Our customers cool small lasers and process chucks in laboratories that have no plant water. We want a floor-standing, air-cooled recirculating chiller to sell with these tools.

1. Volume is 1,000 a year. Factory cost is to stay under $1,500.
2. Take 750 W out of water at 20 °C, round the clock, in rooms of 10 to 35 °C.
3. Water is set between 10 and 30 °C and held within ±0.2 K, from no load to full load.
4. Deliver at least 4 L/min at 4 bar. Tools shut their valves without warning; the water side must never pass 7 bar.
5. The water is high-purity or holds 30% glycol. No copper, brass or plain steel may touch it.
6. A tool may swallow 1.2 L before anyone must top up. The level is read from the front.
7. Supply and return are 1/2 NPT female, at the rear. We must be able to run the unit with no tool connected.
8. Mains is 115 V, 60 Hz, through a standard IEC C13 lead, 10 A at most when running.
9. It parks in a bay 420 mm wide, 620 mm high and 800 mm deep, hose bends included, open at front and back. One person rolls it out to fill it.
10. Dry mass is 50 kg at most. It must not tip at 10°.
11. The customer cleans the air side monthly, without tools.
12. Electrical safety follows UL 61010-1. Water spilt in filling must not reach live parts.
13. It survives 3 g shocks in its crate.
14. We have machining, welding, sheet metal, painting, brazing, wiring and refrigerant charging in house. Suppliers offer castings, mouldings in plastic and rubber, extrusions, turned parts, springs, circuit boards, and refrigeration and pump components.

## Design

**What the brief comes to**

- Heat for the condenser: 750 W from the tool, 51 W from pumping (4.9 L/min × 6.2 bar) and about 420 W from the compressor make 1,220 W.
- Water: 750 W warms 4 L/min by 2.7 K.
- Shock: with water and outside fittings I plan for 48 kg. At 3 g that is 1,410 N, and the worst castor takes about a third, 470 N.

**The four choices that shape it**

| Question | Taken | Rejected, and why |
|---|---|---|
| Layout | Two storeys | One level: compressor plus tank need a row 404 mm long, pump plus electrics 469 mm. The bay leaves about 370 mm behind the fan once the hoses have their bends. |
| Holding ±0.2 K | Compressor runs on; a pulsed valve sends hot gas to the evaporator as a false load | Switching the compressor: 3 L of water gains 0.06 K/s at 750 W and crosses the band in 7 s. Heater: 6.5 A on top of 7.5 A breaks the 10 A limit. Variable-speed compressor: works, but the cost aim favours a standard one. |
| Pump | Rotary vane, 4.9 L/min | Centrifugal: 4 bar needs a tip speed of 20 m/s even without losses, so a 111 mm impeller at 3,450 rpm. The vane head is 62 mm across. |
| Evaporator | 316 plates, nickel-brazed | The common copper-brazed kind puts copper in the water. |

**Heavy and hot below, wet and live above**

Compressor (10.4 kg) and pump (6.8 kg) stand on the base pan, which keeps the centre of mass low. The tank stands on a deck above the pump, so the pump's inlet stays flooded as long as the tank holds water. The condenser is 229 mm high and sets the deck's height: its shroud ends 0.7 mm under the deck's front flange. Two posts carry the deck's middle; front frame and rear panel carry its ends.

**Air in at the front, out at sides and back**

The condenser has 109 fins at 2 mm pitch and eighteen passes of 9.52 mm tube. I expect 340 m³/h, which 1,220 W warms by 11 K. That is 1.9 m/s at the fins. The grille's seven gaps, about 8 mm high and 268 mm long, give only 0.015 m². The side louvres and rear vents give 0.040 m², so the grille is the throttle. I chose that for a front that hides the fins. The grille hangs on four ball studs and pulls off by hand for vacuuming.

**Refrigerant pipes that move**

The compressor rocks on rubber, so its two lines have wide loops. The expansion valve and the hot gas valve stand in one plane behind the right side, where a torch and a spanner reach them. Pressure switches at 18 and 1.3 bar gauge and a 2 °C frost thermostat lie in series with the contactor's coil, so they stop the compressor without the processor.

**A shut valve, and no tool at all**

Outside the supply port a tee carries a relief valve, set at 6.2 bar at most, which passes water to the return. A loop hose joins supply to return until the tool's hoses take its place. The sensor manifold is acetal with parallel G threads sealed on their faces, because a taper thread would wedge the plastic open. Its thinnest outer wall is 6.7 mm beside a 16.7 mm thread: 0.62 MPa × 8.3 / 6.7 = 0.8 MPa.

The tank is 128 × 190 mm inside. Marks 61 mm apart on the bezel, beside a slot that shows a clear tube, give 1.48 L between full and low.

**Mains beside water**

A rubber well round the filler neck catches spills and drains them through the base. Relay, contactor, power supply and terminal strip stand on a tray 10 mm clear of the deck, with walls 180 mm high toward tank and hoses. Bezel and grille are flame-retardant ABS. Inside the case, the cold pipes and the hoses that carry the flow are wrapped in 6 mm of foam against dripping.

**Sheet that carries, sheet that covers**

A castor trails 22 mm, so 470 N levers on the pan with 10.3 N·m. Shared by the sheet on both sides of the 36 mm castor head, that is 6 × 5,170 / (36 × 2²) = 215 MPa. Mild DC01 may yield at 140 MPa, so the pan is S355, 2 mm thick. The rear panel is S355 too, as the outside fittings hang on it. The covers carry nothing and are 1.2 mm; at 2 mm they would add nearly 4 kg and use most of the mass margin.

| Pieces | Material | Process, and what it asks |
|---|---|---|
| Base pan | S355, zinc-plated | Laser, brake; open corners, holes clear of bends |
| Frame, deck, posts, bracket, carrier, port keepers | DC01, zinc-plated | Laser, brake; the flat ones need no bend |
| Tank straps | DC01, zinc-plated | Bent strip, drilled |
| Side panels; rear panel | DC01; S355; powder | Turret punch, brake; one louvre tool |
| Top cover, hatch | DC01, powder | Laser, brake; the hatch stays flat |
| Electrics tray | Aluminium 5052 | Laser, brake; spreads the relay's heat |
| End plates, shroud | Galvanised steel | Laser, brake |
| Bezel, grille; tank cap | ABS V0; PP | Injection moulding; draft, cored sections |
| Tank | HDPE | Blow moulding; round corners, ports welded on |
| Fill well | EPDM | Rubber moulding; one side core |
| Fins | Aluminium 3003 | Fin die; collars set the pitch |
| Hairpins, bends, lines | Copper | Tube bending; straight ends for brazing |
| Manifold | Acetal | Milling; flat seats |
| Keypad; filter, badge | PET; PC, PET | Hot forming and trimming; die cutting |
| Controller board | FR4 | Etched, placed, soldered; supports near the keys |

**Bought parts**

Compressor, fan, pump, evaporator, receiver, valves, switches, sensors, fittings, hoses, castors and electrical units come from catalogues. Their mounting patterns fix many of the holes.

**Order of assembly**

1. Press studs and nuts into the sheet; fit posts and castors to the pan.
2. Lace and expand the condenser, braze its bends, and screw it to the frame with shroud and fan.
3. Mount pump, compressor and receiver, then front frame and deck with the evaporator.
4. Slide the brazed pipe set in from the right, braze its ends, test, evacuate, charge, insulate.
5. Add rear panel, tank, well, strainer and hoses.
6. Add electrics tray and bezel, then wire.
7. Fit sides, top, hatch and grille, then the outside fittings.

**Check against the brief**

| Target | Verdict |
|---|---|
| Under $1,500 | Not costed; quotes and shop hours at 1,000 a year must be summed before release. Served by a standard compressor, one side panel for both sides, and bent sheet without special dies for most of the cabinet. |
| 750 W at 20 °C, room to 35 °C | To be tested; I estimate 825 W at 35 °C. Tool and pumping take 801 W; whether vane friction and heat through the foam fit in the other 24 W must be worked out. Life round the clock isn't shown: the makers' figures for pulsed valve and pump are needed. |
| ±0.2 K, 10 to 30 °C | To be tested, in rooms of 10 and 35 °C. |
| 4 L/min at 4 bar | To be tested; the pump is rated 4.9 L/min. |
| Never over 7 bar | To be tested; relief set to 6.2 bar at most, pressure hoses rated 13 bar or more. That leaves 0.8 bar for the relief's rise at full flow; the surge from a slammed valve is still to be calculated. |
| No copper, brass or plain steel in the water | Met: 316, nickel braze, carbon, plastics and EPDM. |
| 1.2 L reserve, seen from the front | Met, 1.48 L. |
| 1/2 NPT ports; runs without a tool | Met: two female ports at the rear, joined by the loop hose. |
| 10 A on a C13 lead | Running 7.5 A by ratings, to be tested, as is starting on the slow 10 A fuse. |
| Bay 420 × 620 × 800 mm | Met: 370 mm with brake pedals turned out, 563 mm over the hatch screws, under 725 mm with the loop hose; the tool's hoses have 257 mm behind the tees for their bends. It rolls out on four castors. Whether warm air returns to the grille in the bay is to be tested. |
| 50 kg dry | Met: 44 kg, 45 kg with outside fittings. |
| No tipping at 10° | About 21° with castors turned inward (103 mm of support, mass centre estimated at 270 mm); to be tested. |
| Cleaning without tools | Met: the grille pulls off by hand. |
| UL 61010-1, spills | To be tested. With the hatch off, its two nuts lie open outside the well; they must become blind ones. |
| 3 g in the crate | To be tested; castor seats at 215 of 355 MPa. The castors are rated 392 N, not 470 N, so the crate, not in the model yet, must bear the base pan. |

**Weak spots still open**

- The grille's gaps hold the air at the fins just under 2 m/s. They must grow if the cooling falls short.
- The suction line may first ring at 62 Hz, close above the compressor's 58 Hz. It needs a clip to stiffen it, not drawn so far, and checking on the first unit.
- There is no level switch. A low tank shows only at the sight tube, until loss of flow stops the unit. The tank must get a switch unless the buyer agrees to do without; that answer isn't in.

design.py (build123d, millimetres) builds the pieces and their assembly, and ends with product, the parts list, where each made piece names the folder of its shop programs. Its other words: bodies: what moves as one, the first standing still; joins: how the copies of a body hold; joints: a tree, each at 0 in the pose drawn; rolls: how it runs on the floor; order: each copy with the way it comes from, and how far; show: about six seconds of the product at work; along: threaded on before the wire is fixed; in_place: wound, tied or threaded where it sits; yearly: how many are made in a year; spec: the ratings, loads, sizes and flows of such a product; harnesses: wires and cables with their ends, holds and runs, cut to length; fills: oil, gas, sand, potting or vacuum in a vessel, not drawn. Part 1 of 4:

FILE: design.py
"""Air-cooled recirculating chiller, 825 W, 115 V. The steel case begins at y = 0; bezel and grille stand before it."""
import math

from build123d import *


X, Y, Z = Vector(1, 0, 0), Vector(0, 1, 0), Vector(0, 0, 1)
UP, DOWN = (Align.CENTER, Align.CENTER, Align.MIN), (Align.CENTER, Align.CENTER, Align.MAX)
CUT, BOTH = Mode.SUBTRACT, (-1, 1)

# Case
HALF, DEPTH, HEIGHT = 159, 430, 559
SKIN, SHEET, PLATE, THICK = 1.2, 1.5, 2, 3  # covers; frame, posts and straps; base, deck and tray; bracket, carrier and keepers
BASE_Z, BASE_LEG, DECK_Z, DECK_LEG, PAN_HALF, PANEL_HALF = 70, 20, 348, 19, 157.5, 156.5
FLOOR_Z, REAR_Y = BASE_Z + PLATE, DEPTH - SKIN
INNER_FRONT, INNER_REAR = SKIN + SHEET, REAR_Y - SHEET
SKIRT, SEAM, RETURN, LEDGE, TOP_LIP, SLIP = 32, 0.8, 14, 8, 20, 0.5
LEDGE_Z, LEDGE_NOTCH = HEIGHT - SKIRT - SEAM, (16, 6)
RIVET_NUT, RIVET_HEAD, COATS = 6, 0.8, 0.2
SIDE_L = DEPTH + RIVET_HEAD + COATS  # the covers clear the rear panel, and seat only on the heads of its rivet nuts
LOUVRE_L, LOUVRE_W, LOUVRE_H, LOUVRE_PITCH, LOUVRES, LOUVRE_Z = 53, 10.5, 4, (58, 13.55), (6, 17), 204
HATCH, HATCH_R, HATCH_Y, FILL_HOLE, FILL_Y = (125, 150), 30, 160, 100, 165
AIR_HOLE, AIR_Z = (220, 236), 216  # the deck's front flange shuts the part above the shroud
BOARD_HOLE, BOARD_HOLE_Z = (140, 50), 505
HOSE_HOLE, HOSE_HOLE_AT, PIPE_NOTCH, PIPE_NOTCH_Y = (172, 80), (-42, 372), (70, 92), 348
VENT, VENT_PITCH, VENTS, VENT_AT = (40, 5), (48, 12), (5, 13), (20, 196)
CLEAR_M4, WIDE_M4, CLINCH_HOLE, STANDOFF, PILOT, GROMMET, BOARD_CLEAR, BOARD_PILOT = 4.5, 5, 5.4, 7.1, 3.3, 20, 2.7, (1.7, 7)
BASE_PILOT = 3.5  # DIN 7975 core hole for ST4.2 in 2 mm of S355
CASTOR_X, CASTOR_YS, WHEEL_D, TRAIL, STEM = 125, (68, 362), 50, 22, 20
POST_W, POST_LEG, POST_FOOT, POST_YS = 72, 9, 20, (117, 262)

# Bezel and grille
WALL, DRAFT, RIM_Y, NOSE_Y, BOW_R = 3, 1.5, -0.5, -53, 960
LEAN = math.tan(math.radians(DRAFT))
BEZEL_Z, STEP_X, STEP_DRAFT, BROW_Y, SLOPE = 358, -27, 7, -13, 13.5
SIGHT_X, SIGHT_Z, SIGHT, SCOOP, SCOOP_DEEP, SIGHT_HOLE, SIGHT_HOLE_Z = -70.5, 452, (115, 11), (143, 30), 7, (33, 184), 440.5
MARK_X, MARK, MARKS_APART = -45, (13, 0.7), 61
SLIT_X, SLIT = 137, (3.5, 17)  # in the bezel's underside
BADGE_X, BADGE, FILM, KEY_FILM = -131.5, (28, 110), 0.5, 0.254  # 10 mil
PANEL_X, OVERLAY_W, OVERLAY_R, OVERLAY_TOP, FILTER_H, KEYPAD_H = 62.5, 173, 2.5, -5.5, 48.5, 46
DISPLAY, DISPLAY_V = (50.3, 19, 8), -29
KEY, KEY_RISE, KEY_PITCH, KEYS_V, KEY_PLAY, KEY_TRAVEL = (24, 9), 0.6, (39, 14.5), -75, 0.3, 0.25
KEY_RELIEF, KEY_RELIEF_DEEP = (34, 33), 0.8  # the film lies free round each pair of keys, so that one clicks at about 3 N
KEYS = [(i * KEY_PITCH[0], KEYS_V + j * KEY_PITCH[1] / 2) for j in (1, -1) for i in (-1, 0, 1)]
BOARD, BOARD_R, BOARD_V, BOARD_T, SWITCH_H, HEADER_US, HEADER_V = (140, 82), 2, -55, 1.6, 9.5, (57, 39, -54, -33), -52
BOARD_TOP = KEY_RISE - FILM - KEY_PLAY - SWITCH_H
BOARD_HOLES = [(s * u, v) for u, v in ((62, -20), (62, -84), (19.5, -84)) for s in BOTH]
RAIL_Y, GRILLE_TOP, GAP_HALF = -20, 349, 134
SLAT_Z, SLAT_PITCH, SLATS, SLAT_NOSE, SLAT_END, SLAT_RIDGE = 130, 34.6, 7, 10.5, 16.5, 26
SLAT_ZS = [SLAT_Z + k * SLAT_PITCH for k in range(SLATS)]
GAP_ZS = [z - (SLAT_PITCH - SLAT_RIDGE) / 2 for z in SLAT_ZS]

# Condenser and fan
TUBE, LINE, TUBE_WALL, SOCKET, BRAZE_GAP = 9.52, 7.94, 0.75, 6, 0.08  # 3/8 and 5/16 inch refrigeration tube, annealed
SWOLLEN, SWOLLEN_BORE, BELL = 9.72, 8.25, 10.9  # the hairpins are laced in with play, and then expanded and belled
TUBE_PITCH, HAIRPINS, FINS, FIN_PITCH, FIN_T = 25.4, 9, 109, 2, 0.15
ROW = TUBE_PITCH * math.cos(math.radians(30))
FIN, COIL_Y, COIL_Z, COIL_HALF, HAIRPIN_END = (44, HAIRPINS * TUBE_PITCH), 29, 212, 109, 124
FIN_HOLES = [((-1) ** k * ROW / 2, (HAIRPINS - 0.5 - k) * TUBE_PITCH / 2) for k in range(2 * HAIRPINS)]
PASSES = [(COIL_Y + y, COIL_Z + z) for y, z in FIN_HOLES]
SHROUD_Y, END_LEG, FAN_SIDE, FAN_BORE, FAN_DEEP, FAN_HOLES = 72, 19, 205, 196, 60, 170

# Refrigerant circuit: its valves lie in one plane behind the right side
PIPE_X, BEND_X, STUB_X, LINK, TEE, LINE_R, TUBE_R, SUCTION_R = 138, 146, 104, 28, 7, TUBE_PITCH / 2, 15, 19
GLASS, VALVE, SERVICE = 14, 20, 12  # from the middle to the floor of each socket
POT_AT, POT, POT_H, POT_FEET, MOUNT_H = Vector(38, 285, FLOOR_Z + 14), (72, 98), 182, (102, 165), 22
EVAP_AT, EVAP, EVAP_PORTS, EVAP_BOSS, EVAP_STUDS, FOAM = Vector(69, 300, 450.5), (38, 73, 191), (20, 77), 18, (12, 35), 6
BRACKET_X, BRACKET_W, BRACKET_H, BRACKET_FOOT, BRACKET_HOLE = EVAP_AT.X - EVAP[0] / 2 - FOAM, 36, 150, 28, 18
HOT_Y, INTAKE_Y, RISER_Y, SUCTION_Y, GLASS_Y, CLIMB_Y = 215, 345, EVAP_AT.Y + EVAP_PORTS[0], 375, 214, 285
HOT_Z, LIQUID_Z, STUB_Z, BULB_Z = PASSES[0][1], PASSES[-1][1], 150, 465
HOT_LOOP, COLD_LOOP, LOOP_Z = (PIPE_X, 85), (50, 410), 228  # the loops flex as the compressor rocks on its mounts, and ring above its 58 Hz
LOW_Z, HIGH_Z = EVAP_AT.Z - EVAP_PORTS[1], EVAP_AT.Z + EVAP_PORTS[1]
VALVE_Z, SERVICE_Z = HOT_Z - TEE - LINK - VALVE, HOT_Z - TEE - LINK - SERVICE
LOW_TEE = (123, 385)  # set inward, so that its charging port can face the side
RECEIVER_AT, RECEIVER, RECEIVER_PORTS, RECEIVER_FEET = Vector(32, 161, LIQUID_Z), (50, 120), 12, (32, -38)
CLIP_H, CLIP_HOLE, CLIP_LEGS, CLIP_STAND, CLIP_Z = 6.3, 12.5, 1, 4, 170
BYPASS_Y, BYPASS = (HOT_Y + RISER_Y) / 2, (RISER_Y - HOT_Y) / 2 - TEE - LINK
LINES = {  # diameter, bend radius, corners
    "hairpin_tube": (TUBE, LINE_R, [(HAIRPIN_END, 0, LINE_R), (-126, 0, LINE_R), (-126, 0, -LINE_R), (HAIRPIN_END, 0, -LINE_R)]),
    "return_bend": (TUBE, LINE_R, [(HAIRPIN_END - SOCKET, 0, LINE_R), (BEND_X, 0, LINE_R), (BEND_X, 0, -LINE_R), (HAIRPIN_END - SOCKET, 0, -LINE_R)]),
    "discharge_line": (LINE, LINE_R, [(STUB_X, HOT_Y, STUB_Z), (PIPE_X, HOT_Y, STUB_Z), (*HOT_LOOP, STUB_Z), (*HOT_LOOP, LOOP_Z), (PIPE_X, HOT_Y, LOOP_Z), (PIPE_X, HOT_Y, SERVICE_Z - SERVICE)]),
    "condenser_line": (TUBE, TUBE_R, [(HAIRPIN_END - SOCKET, *PASSES[0]), (BEND_X, *PASSES[0]), (PIPE_X, HOT_Y - 50, HOT_Z), (PIPE_X, HOT_Y - TEE, HOT_Z)]),
    "liquid_line": (TUBE, TUBE_R, [(HAIRPIN_END - SOCKET, *PASSES[-1]), (BEND_X, *PASSES[-1]), *[(x, RECEIVER_AT.Y - RECEIVER_PORTS, LIQUID_Z) for x in (BEND_X, STUB_X)]]),
    "receiver_line": (LINE, LINE_R, [*[(x, RECEIVER_AT.Y + RECEIVER_PORTS, LIQUID_Z) for x in (STUB_X, PIPE_X)], (PIPE_X, GLASS_Y - GLASS, LIQUID_Z)]),
    "liquid_riser": (LINE, LINE_R, [(PIPE_X, GLASS_Y + GLASS, LIQUID_Z), (PIPE_X, CLIMB_Y, LIQUID_Z), (PIPE_X, CLIMB_Y, CLIP_Z + 18), (PIPE_X, RISER_Y, 223), (PIPE_X, RISER_Y, VALVE_Z - VALVE)]),
    "feed_line": (LINE, LINE_R, [(PIPE_X, RISER_Y, HOT_Z + TEE), (PIPE_X, RISER_Y, LOW_Z), (STUB_X, RISER_Y, LOW_Z)]),
    "suction_line": (TUBE, SUCTION_R, [(STUB_X, RISER_Y, HIGH_Z), (PIPE_X, RISER_Y, HIGH_Z), (PIPE_X, SUCTION_Y, HIGH_Z), (PIPE_X, SUCTION_Y, DECK_Z),
                                       (*LOW_TEE, 308), (*LOW_TEE, SERVICE_Z + SERVICE)]),
    "suction_loop": (TUBE, SUCTION_R, [(STUB_X, INTAKE_Y, STUB_Z), (PIPE_X, INTAKE_Y, STUB_Z), (PIPE_X, COLD_LOOP[1], STUB_Z), (*COLD_LOOP, STUB_Z), (*COLD_LOOP, LOOP_Z),
                                       (*LOW_TEE, LOOP_Z), (*LOW_TEE, SERVICE_Z - SERVICE)])}

# Water circuit
NPT_1_2, NPT_3_8, NPT_1_4, SAE_1_4 = (21.34, 1.814), (17.15, 1.411), (13.72, 1.411), (11.11, 1.27)  # ASME B1.20.1 and SAE J513: diameter, pitch; tapers are drawn parallel
G_3_8, G_1_4 = (16.66, 1.337), (13.16, 1.337)  # ISO 228, sealed on the face, so that no taper splits the plastic
BULKHEAD, DRAIN_THREAD, NECK, GRIP = (27, 1.5), (18, 1.5), (53, 3), 11
PORT_AF, PORT_HEAD, PORT_BODY, PORT_LOCK, PORT_TAPPED, PORT_BORE = 32, 6, 22, 6, 14, 9
KEEPER, KEEPER_HOLES = (72, 46), 58
SUPPLY, BACK = Vector(25, REAR_Y, 437), Vector(-30, REAR_Y, 319)
TANK_AT, TANK, TANK_R, TANK_WALL, NECK_H, NECK_THREAD = Vector(-82, 148, DECK_Z + FOAM), (134, 196, 170), 12, 3, 29, 15
STRAP_W, STRAP_FOOT, STRAP_HOLE, STRAPS_APART = 18, 22, 13, 90
STRAP_L, STRAP_H = TANK[1] + 2 * FOAM, TANK[2] + 2 * FOAM - 2  # the straps squeeze the tank's lagging by a third
WELL_AT, WELL_WALL, WELL_GRIP, SPOUT, SPOUT_FLOOR, SPOUT_Z = Vector(TANK_AT.X, FILL_Y, TANK_AT.Z + TANK[2] + FOAM), 2, 1, (19, 68), 56, 7
BOSS, BOSS_SPUD, STRAINER, STRAINER_OUT, ELBOW = (28, 18), 22, (30, 66), (21, -13), (16, 12)
PUMP_AT, PUMP_Z, PUMP_FEET, PUMP_PORTS, PUMP_PORT_Y, PUMP_TOP = Vector(-95, 240, FLOOR_Z), 70, (88, 76), 22, 352, 182
MANIFOLD, MANIFOLD_W, MANIFOLD_L, MANIFOLD_TAP, PROBE, SENSOR, SENSOR_Y = 40, 30, 70, 15, (8, 22, 28), (16, 35), 379
FLOW, FLOW_Y = (30, 42, 30), 381
PROBE_AT, SENSOR_AT = (Vector(SUPPLY.X, y, SUPPLY.Z + MANIFOLD / 2) for y in (PUMP_PORT_Y, SENSOR_Y))
TAIL_Y = REAR_Y - PORT_BODY
HOSE, BIG_HOSE, HOSE_R, OUTSIDE_R, BARB, RIDGE, HEX, WATERWAY, SPUD = (9.5, 15), (12.7, 19), 53, 36, 20, 0.6, 6, 7, 12  # 3/8 and 1/2 inch hose: bore, outside
TEE_Y, TEE_ARM, RELIEF_Z, RELIEF_SIDE, RELIEF_OUT, COUPLING_L, COUPLING_DIP = 463, 27, 391, 30, 25, 54, 27
COUPLING_WAY = Y.rotate(Axis.X, -COUPLING_DIP)
COUPLING_AT = Vector(SUPPLY.X, 524, SUPPLY.Z) + COUPLING_WAY * 28
INLET_X, OUTLET_X, DRAIN_Z = PUMP_AT.X - PUMP_PORTS, PUMP_AT.X + PUMP_PORTS, PUMP_TOP + 11
TANK_FRONT, TANK_BACK, TANK_TOP, NECK_Y = TANK_AT.Y - TANK[1] / 2, TANK_AT.Y + TANK[1] / 2, TANK_AT.Z + TANK[2], FILL_Y - TANK_AT.Y
TANK_OUT_Y, TANK_IN_X, TANK_IN_Z, COLD_RISE, SIGHT_ZS, COLLAR = 215, -95, 430, 60, (376, 502), 4
WATER_X, WATER_Y = EVAP_AT.X - EVAP[0] / 2 - EVAP_BOSS, EVAP_AT.Y - EVAP_PORTS[0]
STRAINER_AT, COLD_ELBOW, FROST_AT = Vector(INLET_X, TANK_OUT_Y, TANK_AT.Z - BOSS[1]), Vector(TANK_IN_X, WATER_Y, TANK_IN_Z), Vector(BRACKET_X + FOAM, WATER_Y, LOW_Z + 28)
COLD_WAY, FROST = X.rotate(Axis.Y, COLD_RISE), (16, 12)
ELBOW_X, ELBOW_Z, MOUTH_Y = SUPPLY.X + RELIEF_SIDE / 2 + ELBOW[0], RELIEF_Z - RELIEF_OUT, TEE_Y + TEE_ARM
HOSES = {  # corners, from one barb's shoulder to the other's
    "tank": [STRAINER_AT + (0, *STRAINER_OUT), (INLET_X, PUMP_PORT_Y, STRAINER_AT.Z + STRAINER_OUT[1]), (INLET_X, PUMP_PORT_Y, DRAIN_Z + 11)],
    "pump": [(OUTLET_X, PUMP_PORT_Y, PUMP_TOP + HEX), (OUTLET_X, PUMP_PORT_Y, 243), (SUPPLY.X, PUMP_PORT_Y, 303), (SUPPLY.X, PUMP_PORT_Y, SUPPLY.Z - MANIFOLD / 2 - HEX)],
    "return": [(BACK.X, FLOW_Y, BACK.Z + FLOW[2] / 2), (BACK.X, FLOW_Y, 410), (-66, WATER_Y, HIGH_Z), (WATER_X - HEX, WATER_Y, HIGH_Z)],
    "cold": [(WATER_X - HEX, WATER_Y, LOW_Z), COLD_ELBOW + COLD_WAY * (LOW_Z - TANK_IN_Z) / COLD_WAY.Z, COLD_ELBOW + COLD_WAY * ELBOW[1]],
    "drain": [(INLET_X, PUMP_PORT_Y + 11, DRAIN_Z), (INLET_X, REAR_Y - 12, DRAIN_Z)],
    "sight": [(SIGHT_X, TANK_FRONT - COLLAR, SIGHT_ZS[0]), (SIGHT_X, -32, SIGHT_ZS[0]), (SIGHT_X, -32, SIGHT_ZS[1]), (SIGHT_X, TANK_FRONT - COLLAR, SIGHT_ZS[1])],
    "bypass": [(ELBOW_X, TEE_Y, ELBOW_Z + ELBOW[1]), (ELBOW_X, TEE_Y, 461), (BACK.X, TEE_Y, 461), (BACK.X, TEE_Y, BACK.Z + TEE_ARM + HEX)]}
LOOP = [(25, 660, 280), (45, 620, 88), (-45, 586, 88), (-30, 583, 255), (-30, 545, 319)]
OVERFLOW_Y = 400
OVERFLOW = [WELL_AT + (0, SPOUT_FLOOR, SPOUT_Z), WELL_AT + (0, 125, SPOUT_Z), (WELL_AT.X, OVERFLOW_Y, 420), (WELL_AT.X, OVERFLOW_Y, BASE_Z - 5)]

# Electrics
ROCKER_AT, ROCKER_HOLE, MAINS_AT, MAINS_HOLE, LUG = Vector(108, REAR_Y, 487), (22, 28.5), Vector(108, REAR_Y, 430), (27.5, 32), 0.8
INLET_PINS = [(7, 3), (-7, 3), (0, 7)]  # line, neutral, earth: IEC 60320 has line on the left, seen from outside with earth up
SWITCH_TABS, RELAY_POSTS, PSU_POSTS, CONTACTOR_TABS, TAB_PITCH = (10, 11), (48.6, 25.4), (32, 7.62), {"coil": -18, "load": 4, "line": 18}, 14
TRAY_XS, TRAY_YS, TRAY_WALL, TRAY_STAND = (-8.5, 150), (14, 250), 180, 12
TRAY_Z = DECK_Z + TRAY_STAND
PSU_AT, RELAY_AT, CONTACTOR_AT, STRIP_AT, GROMMET_AT = Vector(62, 44, TRAY_Z + THICK), Vector(72, 100, TRAY_Z), Vector(66, 145, TRAY_Z), Vector(92, 205, TRAY_Z), Vector(35, 205, TRAY_Z)
RELAY_HOLES, CONTACTOR, CONTACTOR_HOLES, STRIP, STRIP_PITCH, STRIP_HOLES = 47.6, (50, 33, 44), 60, (24, 61, 22), (11, 5), 69
PSU, PSU_HOLES, CARRIER_EAR, EARTH_NUT, STAR, TAB_H = (78, 51, 28), 55, 11, 4.6, 0.5, 12
INLET_LUG = SHEET + STAR  # it lies on a toothed washer, under a nut of its own
ONWARD_LUGS = INLET_LUG + LUG + EARTH_NUT


def at(point, z=Z, x=None):
    """A place at a point, with its z axis along z."""
    return Location(Plane(point, x_dir=x or (Y if abs(z.X) > 0.9 else X), z_dir=z))


def behind(places, stack):
    """The same places on the far face of a stack of sheets."""
    return [p * Pos(0, 0, -stack) * Rot(180, 0, 0) for p in places]


def bow(x):
    return NOSE_Y + BOW_R - math.sqrt(BOW_R ** 2 - x ** 2)


def on_bow(x, z):
    return Pos(x, bow(x), z) * Rot(0, 0, math.degrees(math.asin(x / BOW_R))) * Rot(90, 0, 0)


def hose_ends(points, inset=10):
    ends = [(Vector(a), (Vector(b) - Vector(a)).normalized()) for a, b in (points[:2], points[:-3:-1])]
    return [at(a + way * inset, way, Y if abs(way.Z) > 0.9 else Z - way * way.Z) for a, way in ends]


# Places of fasteners and fittings; z points out of the head
PANEL = Pos(PANEL_X, BROW_Y, HEIGHT) * Rot(90 - SLOPE, 0, 0)
BASE_SCREWS = [at((x, y, BASE_Z + 12), way) for y, way in ((SKIN, -Y), (REAR_Y, Y)) for x in (-137, 0, 137)]
DECK_SCREWS = [at((x, SKIN, DECK_Z - 11), -Y) for x in (-137, 137)] + [at((x, REAR_Y, DECK_Z + 9), Y) for x in (-137, 0, 137)]
SIDE_X, SIDE_ZS = 149.5, (145, 285, 490)  # away from base and deck, so that the rear panel's edge can spring by the bends' scatter
FRONT_SCREWS = [at((s * SIDE_X, 0, z), -Y) for s in BOTH for z in SIDE_ZS[:2]]
REAR_SCREWS = [at((s * x, SIDE_L, z), Y) for s in BOTH for x, z in [(SIDE_X, z) for z in SIDE_ZS] + [(100, 540)]]
TOP_PINS = [at((s * 100, SKIN, 547), Y) for s in BOTH]
HATCH_SCREWS = [at((TANK_AT.X, HATCH_Y + s * 68, HEIGHT + SKIN)) for s in BOTH]
BEZEL_SCREWS = [at((x, INNER_FRONT, z), Y) for x, z in ((138, 400), (138, 458), (40, 440))]
GRILLE_STUDS = [at((s * 139, RIM_Y, GAP_ZS[k]), Y) for s in BOTH for k in (1, 5)]
BEZEL_STUDS = [at((-138, RIM_Y, z), Y) for z in (378, 530)]  # before the tank, where no driver has room
BALL_STUDS = GRILLE_STUDS + BEZEL_STUDS
POSTS = [at((s * (PIPE_X - CLIP_H - CLIP_STAND), y, FLOOR_Z), Z, X * s) for s, y in zip(BOTH, POST_YS)]
POST_H = DECK_Z - PLATE - FLOOR_Z
POST_HOLES = [at((11.5, s * 22, z), way) for z, way in ((-PLATE, -Z), (POST_H + PLATE, Z)) for s in BOTH]
POST_SCREWS = [post * hole for hole in POST_HOLES for post in POSTS]
CLIPS = [at((PIPE_X - CLIP_H, HOT_Y + TEE + LINK / 2, HOT_Z), X, -Z), at((PIPE_X - CLIP_H, CLIMB_Y, CLIP_Z), X, -Y)]
CLIP_EYE, CLIP_SCREWS = at((0, 0, CLIP_H), Y), [p * Pos(CLIP_HOLE, 0, CLIP_LEGS) for p in CLIPS]
COIL_SCREWS = [at((s * (COIL_HALF + 11), y, COIL_Z + t * 102), way) for y, way in ((SKIN, -Y), (SHROUD_Y + SHEET, Y)) for s in BOTH for t in BOTH]
FAN_AT = at((0, SHROUD_Y + SHEET, COIL_Z), Y)
FAN_SCREWS = [FAN_AT * Pos(s * FAN_HOLES / 2, t * FAN_HOLES / 2, 4) for s in BOTH for t in BOTH]
STRAPS = [Pos(TANK_AT.X + s * STRAPS_APART / 2, TANK_AT.Y, DECK_Z) for s in BOTH]
STRAP_SCREWS = [p * Pos(0, t * (STRAP_L / 2 + STRAP_HOLE), SHEET) for p in STRAPS for t in BOTH]
BRACKET_SCREWS = [at((BRACKET_X - BRACKET_HOLE, EVAP_AT.Y + EVAP_STUDS[0] + s * 10, DECK_Z + THICK)) for s in BOTH]
STAY_SCREW = at((BRACKET_X - BRACKET_HOLE, TRAY_YS[1] - PLATE, DECK_Z + BRACKET_H - BRACKET_W / 2), -Y)
TRAY_SCREWS = [at((x, y, TRAY_Z)) for x, y in ((22, 82), (138, 30), (22, 175), (138, 232))]
RELAY_SCREWS = [at(middle + (s * apart / 2, 0, 3)) for middle, apart in ((RELAY_AT, RELAY_HOLES), (CONTACTOR_AT, CONTACTOR_HOLES)) for s in BOTH]
CARRIER_SCREWS = [at(PSU_AT + X * s * (PSU[0] + CARRIER_EAR) / 2) for s in BOTH]
DECK_NUTS = behind(STRAP_SCREWS, SHEET + PLATE) + behind(BRACKET_SCREWS, THICK + PLATE)
TRAY_NUTS = behind(CARRIER_SCREWS, THICK + PLATE) + behind(RELAY_SCREWS, 3 + PLATE)
PSU_SCREWS = [at(PSU_AT + (s * PSU_HOLES / 2, 0, -THICK), -Z) for s in BOTH]
STRIP_SCREWS = [at(STRIP_AT + (0, s * STRIP_HOLES / 2, 6)) for s in BOTH]
GROMMETS = [at(GROMMET_AT), at((16, TRAY_YS[1], 405), Y), at((118, TRAY_YS[1], 385), Y), at(GROMMET_AT - Z * TRAY_STAND), at((WELL_AT.X, OVERFLOW_Y, FLOOR_Z))]
POT_STUDS = [at((POT_AT.X + s * POT_FEET[0] / 2, POT_AT.Y + t * POT_FEET[1] / 2, BASE_Z)) for s in BOTH for t in BOTH]
PUMP_STUDS = [at(PUMP_AT + (s * PUMP_FEET[0] / 2, t * PUMP_FEET[1] / 2, -PLATE)) for s in BOTH for t in BOTH]
FOOT_STUDS = PUMP_STUDS + [at((RECEIVER_AT.X + s * RECEIVER_FEET[0], RECEIVER_AT.Y + RECEIVER_FEET[1], BASE_Z)) for s in BOTH]
EVAP_NUTS = [at((BRACKET_X - THICK, EVAP_AT.Y + EVAP_STUDS[0], EVAP_AT.Z + s * EVAP_STUDS[1]), -X) for s in BOTH]
EARTH_STUDS = [at((70, REAR_Y, 400), -Y), at((-75, 175, DECK_Z), -Z)]
EARTH_NUTS = [EARTH_STUDS[k] * Pos(0, 0, z) for k, z in ((0, INLET_LUG + LUG), (0, ONWARD_LUGS + 4 * LUG), (1, PLATE + 4 * LUG))]
EARTH_TABS = [at((s * (HALF - SKIN), 410, 512), X * -s) for s in BOTH] + [at((20, 400, HEIGHT - SKIN), -Z)]
EDGE_GUARDS = [at((PANEL_X, SKIN + SHEET / 2, BOARD_HOLE_Z - BOARD_HOLE[1] / 2)), at((-53, HOSE_HOLE_AT[1] - HOSE_HOLE[1] / 2, DECK_Z - PLATE / 2), Y)]
CASTORS = [at((s * CASTOR_X, y, BASE_Z), Z, Y) for y in CASTOR_YS for s in BOTH]
PORTS, DRAIN = [at(SUPPLY, Y), at(BACK, Y)], at((INLET_X, REAR_Y, DRAIN_Z), Y)
KEEPER_SCREWS = [p * Pos(s * KEEPER_HOLES / 2, 0, THICK) for p in PORTS for s in BOTH]
TANK_BARBS = [at((SIGHT_X, TANK_FRONT, z), -Y) for z in SIGHT_ZS]
TANK_BOSSES = [at((INLET_X, TANK_OUT_Y, TANK_AT.Z), -Z), at((TANK_IN_X, TANK_BACK, TANK_IN_Z), Y)]
BARBS = [at((OUTLET_X, PUMP_PORT_Y, PUMP_TOP)), at((WATER_X, WATER_Y, HIGH_Z), -X), at((WATER_X, WATER_Y, LOW_Z), -X)]
LINKS = [at((PIPE_X, HOT_Y, HOT_Z - TEE), -Z), at((PIPE_X, HOT_Y + TEE, HOT_Z), Y), at((PIPE_X, RISER_Y - TEE, HOT_Z), -Y), at((PIPE_X, RISER_Y, HOT_Z - TEE), -Z)]
SERVICE_TEES = {"High": Vector(PIPE_X, HOT_Y, SERVICE_Z), "Low": Vector(*LOW_TEE, SERVICE_Z)}
U_BENDS = [Pos(0, COIL_Y, (a[1] + b[1]) / 2) * Rot(-60 * (-1) ** k, 0, 0) for k, (a, b) in enumerate(zip(PASSES, PASSES[1:]))]
ROCKER, PHIAL_STRAP = at(ROCKER_AT, Y, Z), Pos(PIPE_X, SUCTION_Y - TUBE / 2, BULB_Z)


# ---- Features that many pieces share

def holes(places, d, depth=12):
    with Locations(*places):
        Cylinder(d / 2, depth, mode=CUT)


def rod(d, z0, z1, mode=Mode.ADD):
    with Locations((0, 0, (z0 + z1) / 2)):
        Cylinder(d / 2, abs(z1 - z0), mode=mode)


def hexagon(af, z0, z1):
    with BuildPart() as part:
        with BuildSketch(Plane.XY.offset(z0)):
            RegularPolygon(af / 2, 6, major_radius=False)
        extrude(amount=z1 - z0)
    add(part.part)


def barbs(z, d=HOSE[0], mode=Mode.ADD):
    """A hose tail that rises from z, with three ridges that stand proud of the hose's bore."""
    rod(d, z, z + BARB - 12, mode)
    with Locations(*[(0, 0, z + BARB - k * 4) for k in (1, 2, 3)]):
        Cone(d / 2 + RIDGE, d / 2 - 0.2, 4, align=UP, mode=mode)


def sockets(d, floor, bore=None):
    """A passage along z with a braze socket at each end."""
    rod(d + 2, -floor - SOCKET, floor + SOCKET)
    rod(bore or d - 2 * TUBE_WALL, -floor, floor, CUT)
    for s in BOTH:
        rod(d + BRAZE_GAP, s * floor, s * (floor + SOCKET), CUT)


def tray(plane, x0, x1, y0, y1, t, legs):
    """A sheet on the plane with flanges at x0, x1, y0 and y1, bent at radius t; a negative leg folds down. The corners are relieved."""
    gap = 2 * t + 1
    xa, xb, ya, yb = (edge + s * gap * bool(leg) for edge, s, leg in zip((x0, x1, y0, y1), (1, -1, 1, -1), legs))
    xm, ym = (xa + xb) / 2, (ya + yb) / 2
    with BuildPart() as part:
        with Locations((xm, ym)):
            Box(xb - xa, yb - ya, t, align=UP)
        for leg, middle, out, length in zip(legs, ((x0, ym), (x1, ym), (xm, y0), (xm, y1)), (-X, X, -Y, Y), (yb - ya, yb - ya, xb - xa, xb - xa)):
            if leg:
                with BuildSketch(Plane((*middle, t * (leg < 0)), x_dir=out, z_dir=out.cross(Z * leg))):
                    RectangleRounded(4 * gap, 2 * abs(leg), 2 * t, align=(Align.MAX, Align.MIN))
                    with Locations((-t, t)):
                        RectangleRounded(4 * gap, 2 * abs(leg), t, align=(Align.MAX, Align.MIN), mode=CUT)
                    Rectangle(gap, abs(leg), align=(Align.MAX, Align.MIN), mode=Mode.INTERSECT)
                extrude(amount=length / 2, both=True)
    return plane * part.part


def route(points, r=None):
    """Straights and arcs of radius r along the corners; without r, the arcs are as wide as will fit."""
    points = [Vector(p) for p in points]
    start, edges = points[0], []
    for a, b, c in zip(points, points[1:], points[2:]):
        u, v = (b - a).normalized(), (c - b).normalized()
        reach = r * math.tan(math.radians(u.get_angle(v)) / 2) if r else min((b - a).length, (c - b).length) / 2
        if (b - u * reach - start).length > 0.01:
            edges.append(Edge.make_line(start, b - u * reach))
        start = b + v * reach
        edges.append(Edge.make_tangent_arc(b - u * reach, u, start))
    return Wire(edges + [Edge.make_line(start, points[-1])])


def tube(path, bore, d):
    with BuildPart() as part:
        with BuildSketch(Plane(path @ 0, z_dir=path % 0)):
            Circle(d / 2)
            if bore:
                Circle(bore / 2, mode=CUT)
        sweep(path=path)
    return part.part


def plan(inset, ahead=0):
    """The bowed front, seen from above, as a prism with drafted sides."""
    x = HALF - inset + LEAN * bow(HALF)
    with BuildPart() as part:
        with BuildSketch():
            with BuildLine():
                arc = ThreePointArc(*[(u, bow(u) + inset - ahead) for u in (-x, 0, x)])
                Polyline(arc @ 1, (HALF - inset, RIM_Y), (inset - HALF, RIM_Y), arc @ 0)
            make_face()
        extrude(amount=HEIGHT + 10)
    return part.part


def across(z0, z1, y, top_draft=DRAFT):
    """A prism along x from the rim to y, with drafted top and bottom."""
    rise, fall = LEAN * (RIM_Y - y), math.tan(math.radians(top_draft)) * (RIM_Y - y)
    with BuildPart() as part:
        with BuildSketch(Plane.YZ):
            Polygon((RIM_Y, z0), (RIM_Y, z1), (y, z1 - fall), (y, z0 + rise), align=None)
        extrude(amount=HALF + 5, both=True)
    return part.part


# ---- Bezel, keypad and grille

def bezel_body(inset):
    with BuildPart() as slope:
        with Locations(PANEL * Pos(0, 0, -inset)):
            Box(400, 500, 80, align=UP)
        split(bisect_by=Plane((STEP_X - inset, BROW_Y, 0), z_dir=X.rotate(Axis.Z, -STEP_DRAFT)))
    with BuildPart() as body:
        add(plan(inset))
        add(across(BEZEL_Z + inset, HEIGHT - inset, NOSE_Y - 5), mode=Mode.INTERSECT)
        add(slope.part, mode=CUT)
        rim = [e for e in body.edges() if e.center().Y < RIM_Y - 1 and (abs(e.center().X) > HALF - 6 or not BEZEL_Z + 6 < e.center().Z < HEIGHT - 6)]
        fillet(rim, 1 if inset else 2.5)
    return body.part


def scoop(grow):
    with BuildPart() as part:
        for (length, width), y in ((SCOOP, 1), (SIGHT, 1 - SCOOP_DEEP - grow / 2)):
            with BuildSketch(Plane(on_bow(SIGHT_X, SIGHT_Z)).offset(y)):
                SlotOverall(length + grow, width + grow, rotation=90)
        loft()
    return part.part


def bezel_skin():
    """The bezel as its front shows it, with recesses and openings."""
    with BuildPart() as skin:
        add(bezel_body(0))
        add(scoop(0), mode=CUT)
        with BuildSketch(Plane(at((SIGHT_X + 0.4, bow(SIGHT_X) + 10, SIGHT_Z), -Y))):
            SlotOverall(*SIGHT, rotation=90)
        extrude(amount=8, taper=-4, mode=CUT)
        with BuildSketch(Plane(on_bow(BADGE_X, SIGHT_Z))):
            RectangleRounded(BADGE[0] + 1, BADGE[1] + 1, 3.5)
        with BuildSketch(Plane(PANEL * Pos(0, OVERLAY_TOP - (FILTER_H + KEYPAD_H) / 2))):
            RectangleRounded(OVERLAY_W + 1.4, FILTER_H + KEYPAD_H + 1.4, 3)
        with BuildSketch(*[Plane(on_bow(MARK_X, SIGHT_Z + s * MARKS_APART / 2)) for s in BOTH]):  # full and low
            Rectangle(*MARK)
        extrude(amount=FILM, both=True, mode=CUT)
        with BuildSketch(Plane(at((PANEL * Pos(0, DISPLAY_V, -6)).position, -Y))):
            RectangleRounded(DISPLAY[0] + 2, DISPLAY[1] + 4, 1)
        with BuildSketch(*[Plane(at((PANEL * Pos(u, v + 1.3, -6)).position, -Y)) for u, v in KEYS]):
            SlotOverall(*KEY)
        extrude(amount=10, taper=-3, mode=CUT)
        with BuildSketch(Plane(PANEL * Pos(0, KEYS_V, -FILM))), GridLocations(KEY_PITCH[0], 1, 3, 1):
            RectangleRounded(*KEY_RELIEF, 6)
        extrude(amount=-KEY_RELIEF_DEEP, taper=20, mode=CUT)
    return skin.part


def bezel_room():
    """The two slits, and the hollow behind the bezel less its bosses"""
    with BuildPart() as room:
        add(bezel_body(WALL))
        add(scoop(6), mode=CUT)
        with BuildSketch(*[Plane(PANEL * Pos(u, v + 0.8, BOARD_TOP)) for u, v in BOARD_HOLES]):
            Rectangle(4.4, 7)
        extrude(amount=8, dir=-Y, taper=-0.6, mode=CUT)
        with BuildPart():
            with BuildSketch(*[Plane(at((s * SLIT_X, RIM_Y, BEZEL_Z), -Y)) for s in BOTH]):
                Rectangle(SLIT[0], 4 * WALL)
            extrude(amount=SLIT[1], taper=3)
            split(bisect_by=Plane((0, RIM_Y - SLIT[1], BEZEL_Z), z_dir=Z.rotate(Axis.X, -5)))  # where the mould shuts off
    return room.part


def bezel_bosses():
    """They take the screws and the ball studs"""
    with BuildPart() as bosses:
        for place, length in zip(behind(BEZEL_SCREWS, SHEET) + behind(BEZEL_STUDS, 0), (42.5, 37, 41.4, 40.8, 40.8)):
            with Locations(place):
                Cone(4.8, 5.2, length, align=UP)
                Cone(2, 1.6, length - 1, align=UP, mode=CUT)
    return bosses.part


def make_bezel():
    with BuildPart() as bezel:
        add(bezel_skin())
        add(bezel_room(), mode=CUT)
        add(bezel_bosses())
        holes([PANEL * Pos(u, v, BOARD_TOP) for u, v in BOARD_HOLES], BOARD_PILOT[0], 2 * BOARD_PILOT[1])
    return bezel.part


def slat(bottom, nose, ridge, inset):
    """A bowed slat with a flat underside and a roof that is hipped at both ends; with inset, its hollow."""
    with BuildPart() as part:
        for x in (-HALF - 1, 0, HALF + 1):
            y, roof = bow(x) + inset, ridge - 1.2 * inset
            with BuildSketch(Plane.YZ.offset(x)) as section:
                Polygon((RAIL_Y + 1 + inset, bottom + inset), (RAIL_Y + 1 + inset, roof + 0.2), (RAIL_Y - 0.3, roof), (y, nose - 0.8 * inset), (y, bottom + inset + 0.8), align=None)
                fillet(section.vertices().group_by(Axis.X)[0], 1 if inset else 2)
        loft()
        if ridge > SLAT_END:
            for s in BOTH:
                normal = (s * (SLAT_RIDGE - SLAT_END) / (HALF - GAP_HALF), -0.25, 1)
                split(bisect_by=Plane((s * HALF, RAIL_Y, SLAT_END - 1.1 * inset), z_dir=normal), keep=Keep.BOTTOM)
    return part.part


def grille_body(inset):
    skirt_z = SLAT_Z - SLAT_PITCH
    with BuildPart() as outline:
        add(plan(inset, 0.3))
        fillet(outline.edges().filter_by(Axis.Z).group_by(Axis.Y)[0], 4.5 - inset)
    with BuildPart() as body:
        add(across(BASE_Z - 1 + inset, GRILLE_TOP + 1.7, RAIL_Y + inset, top_draft=3.5))
        with Locations((0, 0, skirt_z)):
            add(slat(BASE_Z - skirt_z - 0.3, SLAT_NOSE, SLAT_RIDGE, inset))
        with Locations(*[(0, 0, z) for z in SLAT_ZS[:-1]]):
            add(slat(0, SLAT_NOSE, SLAT_RIDGE, inset))
        with Locations((0, 0, SLAT_ZS[-1])):
            add(slat(0, SLAT_NOSE - 0.7, GRILLE_TOP - SLAT_ZS[-1], inset))
        add(outline.part, mode=Mode.INTERSECT)
    return body.part


def grille_skin():
    with BuildPart() as skin:
        add(grille_body(0))
        with BuildSketch(Plane.XZ.offset(-RAIL_Y)):
            with Locations(*[(0, z) for z in GAP_ZS]):
                Rectangle(2 * GAP_HALF, SLAT_PITCH - SLAT_RIDGE - 0.4)
        extrude(amount=-WALL - 1, taper=3, mode=CUT)
    return skin.part


def grille_bosses():
    """They take the ball studs"""
    with BuildPart() as bosses:
        with Locations(*behind(GRILLE_STUDS, 0)):
            Cone(4.8, 5, 17.5, align=UP)
            Cone(2, 1.85, 16, align=UP, mode=CUT)
    return bosses.part


def make_grille():
    with BuildPart() as grille:
        add(grille_skin())
        add(grille_body(WALL), mode=CUT)
        add(grille_bosses())
    return grille.part


def overlay(height, rounded, t):
    with BuildPart() as part:
        with BuildSketch() as outline:
            Rectangle(OVERLAY_W, height)
            fillet(outline.vertices().group_by(Axis.Y)[rounded], OVERLAY_R)
        extrude(amount=t)
    return part.part


def make_display_filter():
    """Smoked sheet, through which only the lit digits show."""
    return overlay(FILTER_H, -1, FILM)


KEYPAD_V = OVERLAY_TOP - FILTER_H - KEYPAD_H / 2


def key_domes():
    with BuildPart() as domes:
        with BuildSketch():
            with Locations(*[(u, v - KEYPAD_V) for u, v in KEYS]):
                RectangleRounded(*KEY, 4)
        extrude(amount=KEY_RISE, taper=45)
    return domes.part


def make_keypad():
    with BuildPart() as keypad:
        add(overlay(KEYPAD_H, 0, KEY_FILM))
        with Locations((0, 0, KEY_FILM)):
            add(key_domes())
        add(key_domes(), mode=CUT)
    return keypad.part


def make_badge():
    with BuildPart() as badge:
        with BuildSketch():
            RectangleRounded(*BADGE, 3)
        extrude(amount=FILM)
    return badge.part


def make_controller_board():
    with BuildPart() as board:
        with BuildSketch():
            with Locations((0, BOARD_V)):
                RectangleRounded(*BOARD, BOARD_R)
            with Locations(*BOARD_HOLES):
                Circle(BOARD_CLEAR / 2, mode=CUT)
        extrude(amount=BOARD_T)
    return board.part


# ---- Sheet metal

def make_base_pan():
    """Carries compressor and pump"""
    with BuildPart() as pan:
        add(tray(Plane.XY.offset(BASE_Z), -PAN_HALF, PAN_HALF, INNER_FRONT, INNER_REAR, PLATE, [BASE_LEG] * 4))
        holes(BASE_SCREWS, BASE_PILOT)
        holes(CASTORS, 10.5)
        holes(POT_STUDS + FOOT_STUDS, 6)
        holes(POST_SCREWS, WIDE_M4)
        holes(GROMMETS, GROMMET)
    return pan.part


def make_front_frame():
    with BuildPart() as frame:
        with BuildSketch(Plane.XZ.offset(-INNER_FRONT)):
            with Locations((0, FLOOR_Z)):
                RectangleRounded(2 * PANEL_HALF, HEIGHT - 3 - FLOOR_Z, 2, align=(Align.CENTER, Align.MIN))
            for middle, size in (((0, AIR_Z), AIR_HOLE), ((SIGHT_X, SIGHT_HOLE_Z), SIGHT_HOLE), ((PANEL_X, BOARD_HOLE_Z), BOARD_HOLE)):
                with Locations(middle):
                    RectangleRounded(*size, 2, mode=CUT)
        extrude(amount=SHEET)
        holes(BASE_SCREWS + DECK_SCREWS + COIL_SCREWS, WIDE_M4)
        holes(BEZEL_SCREWS, 6)
        holes(FRONT_SCREWS, CLINCH_HOLE)
        holes(BALL_STUDS, 8)
        holes(TOP_PINS, 4)
    return frame.part


def make_rear_panel():
    """Ports, switch, inlet and vents"""
    with BuildPart() as panel:
        add(tray(Plane.XZ.offset(-REAR_Y), -PANEL_HALF, PANEL_HALF, FLOOR_Z, HEIGHT - SKIN, SHEET, (0, 0, 0, RETURN)))
        with BuildSketch(Plane.XZ.offset(-REAR_Y)):
            with Locations(VENT_AT), GridLocations(*VENT_PITCH, *VENTS):
                SlotOverall(*VENT)
            for point, size in ((ROCKER_AT, ROCKER_HOLE), (MAINS_AT, MAINS_HOLE)):
                with Locations((point.X, point.Z)):
                    Rectangle(*size)
            with Locations(*[(s * PANEL_HALF, LEDGE_Z) for s in BOTH]):  # room for the sides' ledges
                Rectangle(*LEDGE_NOTCH)
        extrude(amount=SHEET, mode=CUT)
        holes(BASE_SCREWS + DECK_SCREWS, WIDE_M4)
        holes(REAR_SCREWS, RIVET_NUT)
        holes(KEEPER_SCREWS, CLINCH_HOLE)
        holes(PORTS, BULKHEAD[0] + 0.5)
        holes([DRAIN], DRAIN_THREAD[0] + 0.5)
        holes(EARTH_STUDS, 4)
    return panel.part


def make_deck():
    """Carries tank, evaporator and electrics"""
    with BuildPart() as deck:
        add(tray(Plane.XY.offset(DECK_Z - PLATE), -PAN_HALF, PAN_HALF, INNER_FRONT, INNER_REAR, PLATE, (DECK_LEG, DECK_LEG, -DECK_LEG, DECK_LEG)))
        with BuildSketch(Plane.XY.offset(DECK_Z)):
            for middle, size in ((HOSE_HOLE_AT, HOSE_HOLE), ((PAN_HALF, PIPE_NOTCH_Y), PIPE_NOTCH)):
                with Locations(middle):
                    RectangleRounded(*size, 8)
        extrude(amount=DECK_LEG, both=True, mode=CUT)
        holes(DECK_SCREWS, PILOT)
        holes(DECK_NUTS, CLINCH_HOLE)
        holes(POST_SCREWS, WIDE_M4)
        holes(TRAY_SCREWS, STANDOFF, 30)
        holes(EARTH_STUDS[1:], 4)
        holes(GROMMETS, GROMMET)
        holes(TANK_BOSSES[:1], BOSS[0] + 2 * FOAM + 2, 30)
    return deck.part


def make_post():
    """Stands between base and deck. The right one carries the pipe clips, and the hot gas valve passes through it"""
    with BuildPart() as post:
        add(tray(Plane.YZ, -POST_W / 2, POST_W / 2, 0, POST_H, SHEET, (-POST_LEG, -POST_LEG, POST_FOOT, POST_FOOT)))
        holes(POST_HOLES, PILOT)
        holes([POSTS[1].inverse() * p for p in CLIP_SCREWS], STANDOFF)
        holes([at((0, BYPASS_Y - POST_YS[1], HOT_Z - FLOOR_Z), X)], 36)
    return post.part


def make_electrics_tray():
    """Holds the mains parts clear of the deck, and walls them off from tank and hoses"""
    with BuildPart() as part:
        add(tray(Plane.XY.offset(TRAY_Z - PLATE), *TRAY_XS, *TRAY_YS, PLATE, (TRAY_WALL, 0, 0, TRAY_WALL)))
        holes(TRAY_SCREWS + [STAY_SCREW], WIDE_M4)
        holes(TRAY_NUTS, CLINCH_HOLE)
        holes(PSU_SCREWS, 8)  # room for their heads
        holes(STRIP_SCREWS, 2.3, 30)
        holes(GROMMETS, GROMMET)
    return part.part


def make_side_panel():
    """Lies on its outer face, with y upward; the same panel serves left and right."""
    with BuildPart() as hood:
        with BuildSketch(Plane.XZ.offset(LOUVRE_W / 2)):
            Trapezoid(LOUVRE_L, LOUVRE_H, 45, align=(Align.CENTER, Align.MIN))
        extrude(amount=-LOUVRE_W)
        split(bisect_by=Plane((0, LOUVRE_W / 2, 0), z_dir=(0, -LOUVRE_H, -LOUVRE_W)))
    with BuildPart() as panel:
        add(tray(Plane.XY, -SIDE_L / 2, SIDE_L / 2, BASE_Z - SKIN - 0.3, LEDGE_Z, SKIN, (RETURN, RETURN, RETURN, LEDGE)))
        with Locations((0, LOUVRE_Z, SKIN)), GridLocations(*LOUVRE_PITCH, *LOUVRES):
            add(hood.part, rotation=(0, 0, 180))
        with Locations((0, LOUVRE_Z)), GridLocations(*LOUVRE_PITCH, *LOUVRES):
            add(hood.part, rotation=(0, 0, 180), mode=CUT)
        holes([at((s * SIDE_L / 2, z, HALF - SIDE_X), X) for s in BOTH for z in SIDE_ZS], WIDE_M4)
    return panel.part


def make_top_cover():
    with BuildPart() as cover:
        add(tray(Plane.XY.offset(HEIGHT - SKIN), -HALF, HALF, INNER_FRONT + SLIP, SIDE_L, SKIN, (-SKIRT, -SKIRT, -TOP_LIP, -SKIRT)))
        holes([(TANK_AT.X, FILL_Y, HEIGHT)], FILL_HOLE)
        holes(HATCH_SCREWS, CLINCH_HOLE)
        holes(REAR_SCREWS + TOP_PINS, WIDE_M4)
    return cover.part


def make_fill_hatch():
    """Its two screws earth it; their seats are left bare."""
    with BuildPart() as hatch:
        with BuildSketch(Plane((TANK_AT.X, HATCH_Y, HEIGHT))):
            RectangleRounded(*HATCH, HATCH_R)
        extrude(amount=SKIN)
        holes(HATCH_SCREWS, CLEAR_M4)
    return hatch.part

def end_plate(side):
    """Carries the condenser's tubes between frame and shroud"""
    with BuildPart() as plate:
        web = Plane.YZ.offset(side * (COIL_HALF + SHEET / 2) - SHEET / 2)
        add(tray(web, INNER_FRONT, SHROUD_Y, COIL_Z - FIN[1] / 2, COIL_Z + FIN[1] / 2, SHEET, (side * END_LEG, side * END_LEG, 0, 0)))
        holes([at((side * COIL_HALF, y, z), X) for y, z in PASSES], SWOLLEN)
        holes(COIL_SCREWS, PILOT)
    return plate.part


def make_left_end_plate():
    return end_plate(-1)


def make_right_end_plate():
    return end_plate(1)


def make_fan_shroud():
    """Leads the fan's air through the fins"""
    reach, high = SHROUD_Y + SHEET - INNER_FRONT - SLIP, FIN[1] / 2 + SHEET + SLIP
    with BuildPart() as shroud:
        add(tray(Plane.XZ.offset(-SHROUD_Y - SHEET), SLIP - COIL_HALF, COIL_HALF - SLIP, COIL_Z - high, COIL_Z + high, SHEET, (0, 0, reach, reach)))
        with Locations(FAN_AT):
            Box(2 * (COIL_HALF + END_LEG), FIN[1] - 8, SHEET, align=DOWN)
        holes([FAN_AT], FAN_BORE)
        holes(COIL_SCREWS, WIDE_M4)
        holes(FAN_SCREWS, CLINCH_HOLE)
    return shroud.part


def make_evaporator_bracket():
    """Takes the evaporator's two studs; an arm stays its top on the tray's wall"""
    y, top = EVAP_AT.Y + EVAP_STUDS[0], DECK_Z + BRACKET_H
    with BuildPart() as bracket:
        add(tray(Plane.XY.offset(DECK_Z), BRACKET_X - BRACKET_FOOT, BRACKET_X, y - BRACKET_W / 2, y + BRACKET_W / 2, THICK, (0, BRACKET_H, 0, 0)))
        add(tray(Plane.YZ.offset(BRACKET_X - THICK), TRAY_YS[1], y, top - BRACKET_W, top, THICK, (-BRACKET_FOOT, 0, 0, 0)))
        holes(BRACKET_SCREWS, CLEAR_M4)
        holes([STAY_SCREW], CLINCH_HOLE)
        holes(EVAP_NUTS, 6.6)
    return bracket.part


def make_port_keeper():
    """Lies round a port's hexagon, and takes the torque of the fitter's spanner"""
    with BuildPart() as keeper:
        with BuildSketch():
            RectangleRounded(*KEEPER, 12)
            RegularPolygon(PORT_AF / 2 + 0.15, 6, major_radius=False, mode=CUT)
            with GridLocations(KEEPER_HOLES, 1, 2, 1):
                Circle(CLEAR_M4 / 2, mode=CUT)
        extrude(amount=THICK)
    return keeper.part


def make_supply_carrier():
    """Lets the power supply be unscrewed from above"""
    with BuildPart() as carrier:
        with BuildSketch(Plane(PSU_AT)):
            RectangleRounded(PSU[0] + 2 * CARRIER_EAR, PSU[1], 4)
        extrude(amount=-THICK)
        holes(PSU_SCREWS, 3.4)
        holes(CARRIER_SCREWS, CLEAR_M4)
    return carrier.part


def make_tank_strap():
    """Draws the tank down on the deck"""
    half, knee = STRAP_L / 2, STRAP_H / 2
    with BuildPart() as strap:
        add(tray(Plane.XY, -STRAP_W / 2, STRAP_W / 2, half, half + STRAP_FOOT, SHEET, (0, 0, knee, 0)))
        holes([(0, half + STRAP_HOLE)], WIDE_M4)
        mirror(about=Plane.XZ)
        add(tray(Plane.XY.offset(STRAP_H), -STRAP_W / 2, STRAP_W / 2, -half - SHEET, half + SHEET, SHEET, (0, 0, -knee - SHEET, -knee - SHEET)))
    return strap.part


# ---- Condenser and copper lines

def make_fin_pack():
    """Gives 1,270 W to 340 m3/h of air when it condenses 26 K above the room."""
    with BuildPart() as pack:
        with Locations(*[(0, 0, k * FIN_PITCH) for k in range(FINS)]):
            Box(*FIN, FIN_T, align=UP)
        with Locations(*FIN_HOLES):  # each collar reaches the next fin
            rod(SWOLLEN + 2 * FIN_T, 0, (FINS - 1) * FIN_PITCH + FIN_T)
            rod(SWOLLEN, 0, FINS * FIN_PITCH, CUT)
    return pack.part


def make_line(name):
    d, r, points = LINES[name]
    return tube(route(points, r), d - 2 * TUBE_WALL, d)


def make_hairpin_tube():
    with BuildPart() as hairpin:
        add(make_line("hairpin_tube"))
        with Locations(*[at((0, 0, s * LINE_R), X) for s in BOTH]):
            rod(BELL, HAIRPIN_END - SOCKET - TUBE_WALL, HAIRPIN_END)
            for d, mode in ((SWOLLEN, Mode.ADD), (SWOLLEN_BORE, CUT)):
                rod(d, -COIL_HALF - SHEET - 1, HAIRPIN_END, mode)
            rod(TUBE + BRAZE_GAP, HAIRPIN_END - SOCKET, HAIRPIN_END, CUT)
    return hairpin.part


def make_link_tube():
    with BuildPart() as link:
        rod(LINE, 0, LINK)
        rod(LINE - 2 * TUBE_WALL, 0, LINK, CUT)
    return link.part


# ---- Tank and manifold

def tank_body(inset=0):
    with BuildPart() as body:
        with Locations((0, 0, TANK[2] / 2)):
            Box(*(size - 2 * inset for size in TANK))
        fillet(body.edges(), TANK_R - inset)
        with Locations((0, NECK_Y)):
            rod(NECK[0] - 2 * inset, TANK[2] / 2, TANK[2] + NECK_H)
        fillet(body.edges(Select.NEW), 1 + inset)
    return body.part


TANK_HOLES = [(Pos(-TANK_AT) * p, d) for places, d in ((TANK_BARBS, SPUD), (TANK_BOSSES, BOSS_SPUD)) for p in places]


def make_tank():
    with BuildPart() as tank:
        add(tank_body())
        add(tank_body(TANK_WALL), mode=CUT)
        for place, d in TANK_HOLES:
            holes([place], d)
    return tank.part


def make_tank_lagging():
    with BuildPart() as foam:
        with Locations((0, 0, TANK[2] / 2)):
            Box(*(size + 2 * FOAM for size in TANK))
        fillet(foam.edges(), TANK_R + FOAM)
        with Locations(*[Pos(-TANK_AT) * p for p in TANK_BOSSES]):
            rod(BOSS[0] + 2 * FOAM, 0, BOSS[1])
            rod(BOSS[0], 0, BOSS[1], CUT)
        holes([Pos(-TANK_AT) * p for p in TANK_BARBS], 19, 14)
        holes([Pos(-TANK_AT) * p for p in POST_SCREWS], 10, 7)
        with Locations(at(WELL_AT - TANK_AT + Z * SPOUT_Z, Y)):
            rod(SPOUT[0], 0, TANK[1], CUT)
        add(tank_body(), mode=CUT)
    return foam.part


def well_body(inset=0):
    """The fill well's outside; with inset, its hollow. The top cover presses its lip down."""
    r, high = FILL_HOLE / 2 + 0.5 + WELL_WALL - inset, HEIGHT - SKIN - WELL_AT.Z + 0.8
    with BuildPart() as body:
        with BuildSketch(Plane.XZ):
            Polygon((0, inset), (r, inset), (r + 0.5, 20), (r + 6, high), (0, high), align=None)
        revolve(axis=Axis.Z)
        if not inset:
            with Locations(at((0, 0, SPOUT_Z), Y)):
                rod(SPOUT[0], FILL_HOLE / 2 - 4, SPOUT[1])
    return body.part


def spout_bore():
    with BuildPart() as bore:
        with Locations(at((0, 0, SPOUT_Z), Y)):
            rod(HOSE[0], FILL_HOLE / 2 - 2, SPOUT[1])
            rod(HOSE[1], SPOUT_FLOOR, SPOUT[1])
    return bore.part


def make_fill_well():
    """A rubber cup, stretched over the tank's neck, that leads what is spilt in filling to the overflow hose."""
    with BuildPart() as well:
        add(well_body())
        add(well_body(WELL_WALL), mode=CUT)
        add(spout_bore(), mode=CUT)
        rod(NECK[0] - WELL_GRIP, 0, WELL_WALL, CUT)
    return well.part


def make_tank_cap():
    """Its roof's underside, at z = 0, seats on the neck."""
    with BuildPart() as cap:
        with Locations((0, 0, 2.5)):
            Cone(NECK[0] / 2 + 3.5, NECK[0] / 2 + 3.1, 16, align=DOWN)
            fillet(cap.edges().sort_by(Axis.Z)[-1], 1.5)
        with Locations((0, 0, -13.5)), PolarLocations(NECK[0] / 2 + 2.7, 18):  # grip ribs
            Cone(1.5, 1.2, 14, align=UP)
        rod(NECK[0], -14, 0, CUT)
        rod(1.5, 0, 3, CUT)  # breather
    return cap.part


MANIFOLD_PORTS = [  # place, thread, tap drill, its depth
    (at((0, 0, 0), Y), G_3_8, 15.25, 18), (at((0, PUMP_PORT_Y - TAIL_Y, -MANIFOLD / 2), -Z), G_3_8, 15.25, 22),
    (at((0, PUMP_PORT_Y - TAIL_Y, MANIFOLD / 2)), G_1_4, 11.8, 20), (at((0, SENSOR_Y - TAIL_Y, MANIFOLD / 2)), G_1_4, 11.8, 20)]
